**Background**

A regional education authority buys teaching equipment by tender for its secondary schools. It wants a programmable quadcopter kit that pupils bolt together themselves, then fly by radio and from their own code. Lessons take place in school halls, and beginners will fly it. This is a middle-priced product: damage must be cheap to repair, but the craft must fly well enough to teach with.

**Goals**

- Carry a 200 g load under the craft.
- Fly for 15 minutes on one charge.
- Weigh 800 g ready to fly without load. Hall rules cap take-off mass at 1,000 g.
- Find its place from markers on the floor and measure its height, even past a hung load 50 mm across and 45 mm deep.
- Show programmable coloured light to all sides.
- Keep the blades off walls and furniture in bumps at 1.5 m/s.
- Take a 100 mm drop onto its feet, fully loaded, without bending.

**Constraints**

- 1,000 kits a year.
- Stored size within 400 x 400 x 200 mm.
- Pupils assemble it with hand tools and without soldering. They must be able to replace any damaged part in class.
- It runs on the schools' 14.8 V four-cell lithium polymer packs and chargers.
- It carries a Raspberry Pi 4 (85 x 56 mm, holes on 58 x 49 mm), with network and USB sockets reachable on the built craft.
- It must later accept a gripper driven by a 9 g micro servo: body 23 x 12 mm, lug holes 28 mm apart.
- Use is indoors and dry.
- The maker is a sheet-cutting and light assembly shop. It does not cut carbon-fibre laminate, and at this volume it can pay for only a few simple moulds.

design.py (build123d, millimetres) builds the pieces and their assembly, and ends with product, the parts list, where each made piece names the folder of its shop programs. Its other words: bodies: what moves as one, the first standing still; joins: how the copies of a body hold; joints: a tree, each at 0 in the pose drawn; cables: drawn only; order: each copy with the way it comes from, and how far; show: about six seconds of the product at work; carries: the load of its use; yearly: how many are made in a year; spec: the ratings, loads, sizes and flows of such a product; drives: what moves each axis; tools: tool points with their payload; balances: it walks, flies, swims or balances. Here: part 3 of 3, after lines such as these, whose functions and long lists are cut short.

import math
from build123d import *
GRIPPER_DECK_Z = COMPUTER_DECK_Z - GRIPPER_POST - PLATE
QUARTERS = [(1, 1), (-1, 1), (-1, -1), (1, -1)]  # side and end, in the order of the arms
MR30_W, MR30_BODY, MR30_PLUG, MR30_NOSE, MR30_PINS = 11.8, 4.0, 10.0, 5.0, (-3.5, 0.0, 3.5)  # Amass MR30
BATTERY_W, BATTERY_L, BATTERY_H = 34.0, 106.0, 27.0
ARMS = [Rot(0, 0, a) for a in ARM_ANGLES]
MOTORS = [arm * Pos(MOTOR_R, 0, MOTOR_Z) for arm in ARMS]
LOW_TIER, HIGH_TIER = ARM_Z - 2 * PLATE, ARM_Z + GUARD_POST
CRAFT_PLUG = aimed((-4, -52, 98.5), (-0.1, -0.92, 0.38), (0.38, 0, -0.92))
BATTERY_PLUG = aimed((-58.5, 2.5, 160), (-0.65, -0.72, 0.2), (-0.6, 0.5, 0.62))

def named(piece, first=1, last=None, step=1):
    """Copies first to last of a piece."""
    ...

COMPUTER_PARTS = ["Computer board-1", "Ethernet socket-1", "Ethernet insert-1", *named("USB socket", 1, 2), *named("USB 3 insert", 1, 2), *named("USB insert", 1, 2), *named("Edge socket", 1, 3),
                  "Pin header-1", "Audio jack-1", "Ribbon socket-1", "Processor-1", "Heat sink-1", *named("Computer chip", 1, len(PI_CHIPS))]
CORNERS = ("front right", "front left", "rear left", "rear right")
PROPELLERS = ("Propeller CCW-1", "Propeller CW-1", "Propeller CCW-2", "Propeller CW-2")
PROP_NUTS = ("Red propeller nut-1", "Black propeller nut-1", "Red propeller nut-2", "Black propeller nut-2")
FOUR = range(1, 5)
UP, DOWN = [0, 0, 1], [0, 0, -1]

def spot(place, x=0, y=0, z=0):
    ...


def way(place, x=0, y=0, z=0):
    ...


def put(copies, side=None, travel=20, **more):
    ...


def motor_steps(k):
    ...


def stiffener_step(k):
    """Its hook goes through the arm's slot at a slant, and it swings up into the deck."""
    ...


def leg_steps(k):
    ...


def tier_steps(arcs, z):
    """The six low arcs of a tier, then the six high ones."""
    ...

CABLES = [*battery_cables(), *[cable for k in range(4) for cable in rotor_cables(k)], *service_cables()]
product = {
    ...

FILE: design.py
    # 2300 rpm/V gives 0.0042 N m an ampere, and 34,000 rpm unloaded. With its propeller a rotor lifts 7.4 N at 25 A (0.10 N m, 19,000 rpm),
    # and 9 N in a 30 A burst (0.125 N m, 21,000 rpm), where its speed controller limits it. Hover with payload takes 2.7 N and 0.037 N m.
    "drives": [{"joint": corner, "by": [f"Stator core-{k}", f"Magnet ring-{k}"], "rated": 0.10, "peak": 0.125, "speed": 126000, "brake": False} for k, corner in zip(FOUR, CORNERS)],
    "tools": [{"on": "Gripper deck-1", "at": [0, 0, GRIPPER_DECK_Z], "payload_kg": 0.2}],
    "carries": [{"on": ["Gripper deck-1"], "newtons": 2}],
    "balances": True,
    "cables": CABLES,
    "order": [
        put("Centre deck-1"), put(named("Stack nut", 1, 4), DOWN), put("Grommet-1", UP), put(named("Arm", 1, 4), UP), put(named("Root screw", 1, 8), UP), put(named("Root nut", 1, 8), DOWN),
        put(named("Centre screw", 1, 3, 2), UP), put(named("Centre post", 1, 2), DOWN),
        *[stiffener_step(k) for k in FOUR], put("Clamp deck-1", DOWN), put(named("Centre screw", 2, 4, 2), DOWN),
        *[step for k in FOUR for step in motor_steps(k)],
        *[step for k in FOUR for step in (put([f"Speed controller-{k}", f"Controller sleeve-{k}", f"Motor socket-{k}"], UP), put(f"Cable tie-{k}", in_place="tied"),
                                          put(f"Motor plug-{k}", path=[way(ARMS[k - 1], MR30_NOSE + 1), [0, 0, 25]]))],
        put("Receiver-1", way(ARMS[3], 0, -1)),
        {"group": "power board", "steps": [put("Power board-1"), put([*named("Outlet socket", 1, 4), "Light socket-1"], UP)]},
        put(named("Low spacer", 1, 4), UP), put("@power board", UP), put(named("High spacer", 1, 4), UP),
        put("Small deck-1", UP), put(named("Stack screw", 1, 4), UP), put("Foam pad-1", UP),
        *[put(f"Controller plug-{k}", [i, 0, 0]) for k, (i, _) in zip(FOUR, QUARTERS)],
        # it comes with the power board, its leads soldered in and sleeved
        put(["Supply plug-1", *named("Supply plug pin", 1, 2)], UP), put(["Red sleeve-2", "Black sleeve-2"], way(CRAFT_PLUG, z=-1), 8),
        {"group": "flight controller", "steps": [put("Case tray-1"), put("Flight board-1", UP), put("Case cover-1", UP), put(named("Case screw", 1, 4), DOWN)]},
        put("@flight controller", UP),
        put(named("Computer post", 1, 4), DOWN), put(named("Deck post", 1, 4), UP),
        {"group": "computer deck", "steps": [put("Mounting deck-2"), put(named("Computer spacer", 1, 4), DOWN), put(named("Computer nut", 1, 4), UP),
                                             put(named("Gripper screw", 1, 4), UP), put(named("Gripper post", 1, 4), DOWN)]},
        put("@computer deck", DOWN), put(named("Deck screw", 3, 6), DOWN), put(COMPUTER_PARTS, DOWN, 40), put(named("Computer screw", 1, 4), DOWN),
        put("Header shroud-1", DOWN), put("Header plug-1", DOWN),
        put(["Light data plug-1", "Light data socket-1"], DOWN),
        {"group": "camera", "steps": [put("Small deck-2"), put("Rangefinder-1", UP), put(named("Rangefinder screw", 1, 2), DOWN), put(named("Rangefinder nut", 1, 2), UP),
                                      put(named("Camera screw", 1, 4), DOWN), put(named("Camera spacer", 1, 4), UP), put(["Camera board-1", "Camera lens-1"], UP), put(named("Camera nut", 1, 4), UP)]},
        {"group": "sensor deck", "steps": [put("Gripper deck-1"), put("@camera", UP), put(named("Camera deck screw", 1, 4), DOWN), put(named("Camera deck nut", 1, 4), UP),
                                           put("Rangefinder plug-1", [0, -1, 0])]},
        put("@sensor deck", DOWN), put(named("Gripper screw", 5, 8), DOWN),
        {"group": "light ring", "steps": [put("Light hoop-1"), put("Light strip-1", in_place="wound")]},
        put("@light ring", DOWN, 70), put("Light converter-1", way(ARMS[1], 0, -1), 12), put("Light plug-1", [0, 1, 0]),
        *[step for k in FOUR for step in leg_steps(k)],
        {"group": "guard", "steps": [put(named("Guard screw", 1, 12)), *tier_steps(named("Mounting arc", 1, 8) + named("Plain arc", 1, 4), LOW_TIER), put(named("Guard post", 1, 12), UP),
                                     *tier_steps(named("Plain arc", 5, 16), HIGH_TIER), put(named("Nylon guard screw", 1, 12), UP)]},
        put("@guard", DOWN, 130), put(named("Tip screw", 1, 4), UP), put(named("Tip nut", 1, 4), DOWN),
        {"group": "battery deck", "steps": [put("Mounting deck-1"), put("Battery pad-1", UP), put("Battery strap-1", in_place="threaded")]},
        put("@battery deck", UP), put(named("Deck screw", 1, 2) + named("Nylon deck screw", 1, 2), UP),
        # the battery slides into the strap, and comes with both plugs, the sleeves and the tag on its leads
        put("Battery-1", [0, 1, 0], BATTERY_L), put("Battery plug-1", UP), put(["Red sleeve-1", "Black sleeve-1"], way(BATTERY_PLUG, z=-1), 8), put("Lead tag-1", UP), put("Balance plug-1", UP),
        put(list(PROPELLERS), UP), put(list(PROP_NUTS), UP),
    ],
    "show": [
        {"light": True, "seconds": 0.5},
        {"move": dict(zip(CORNERS, (360, 360, 360, 360))), "seconds": 1.5},
        {"move": dict(zip(CORNERS, (1800, 1800, 1800, 1800))), "seconds": 1.5, "steady": True},
        {"move": dict(zip(CORNERS, (3600, 2880, 3600, 2880))), "seconds": 1.5, "steady": True},
        {"move": dict(zip(CORNERS, (4680, 3960, 5400, 4680))), "seconds": 1.5, "steady": True},
    ],
    # It weighs 917 g without its wires: thrust is 2.7 times the weight with the full payload, but only 83 g of that fit under the 1000 g take-off limit
    "spec": {"size": [355, 355, None], "grams": 800, "volts": 14.8, "run_hours": 0.25,
             "loads": [{"on": "Motor base-1", "newtons": 9, "way": UP, "at": spot(MOTORS[0])}]},  # full thrust on one of the four like arms
}
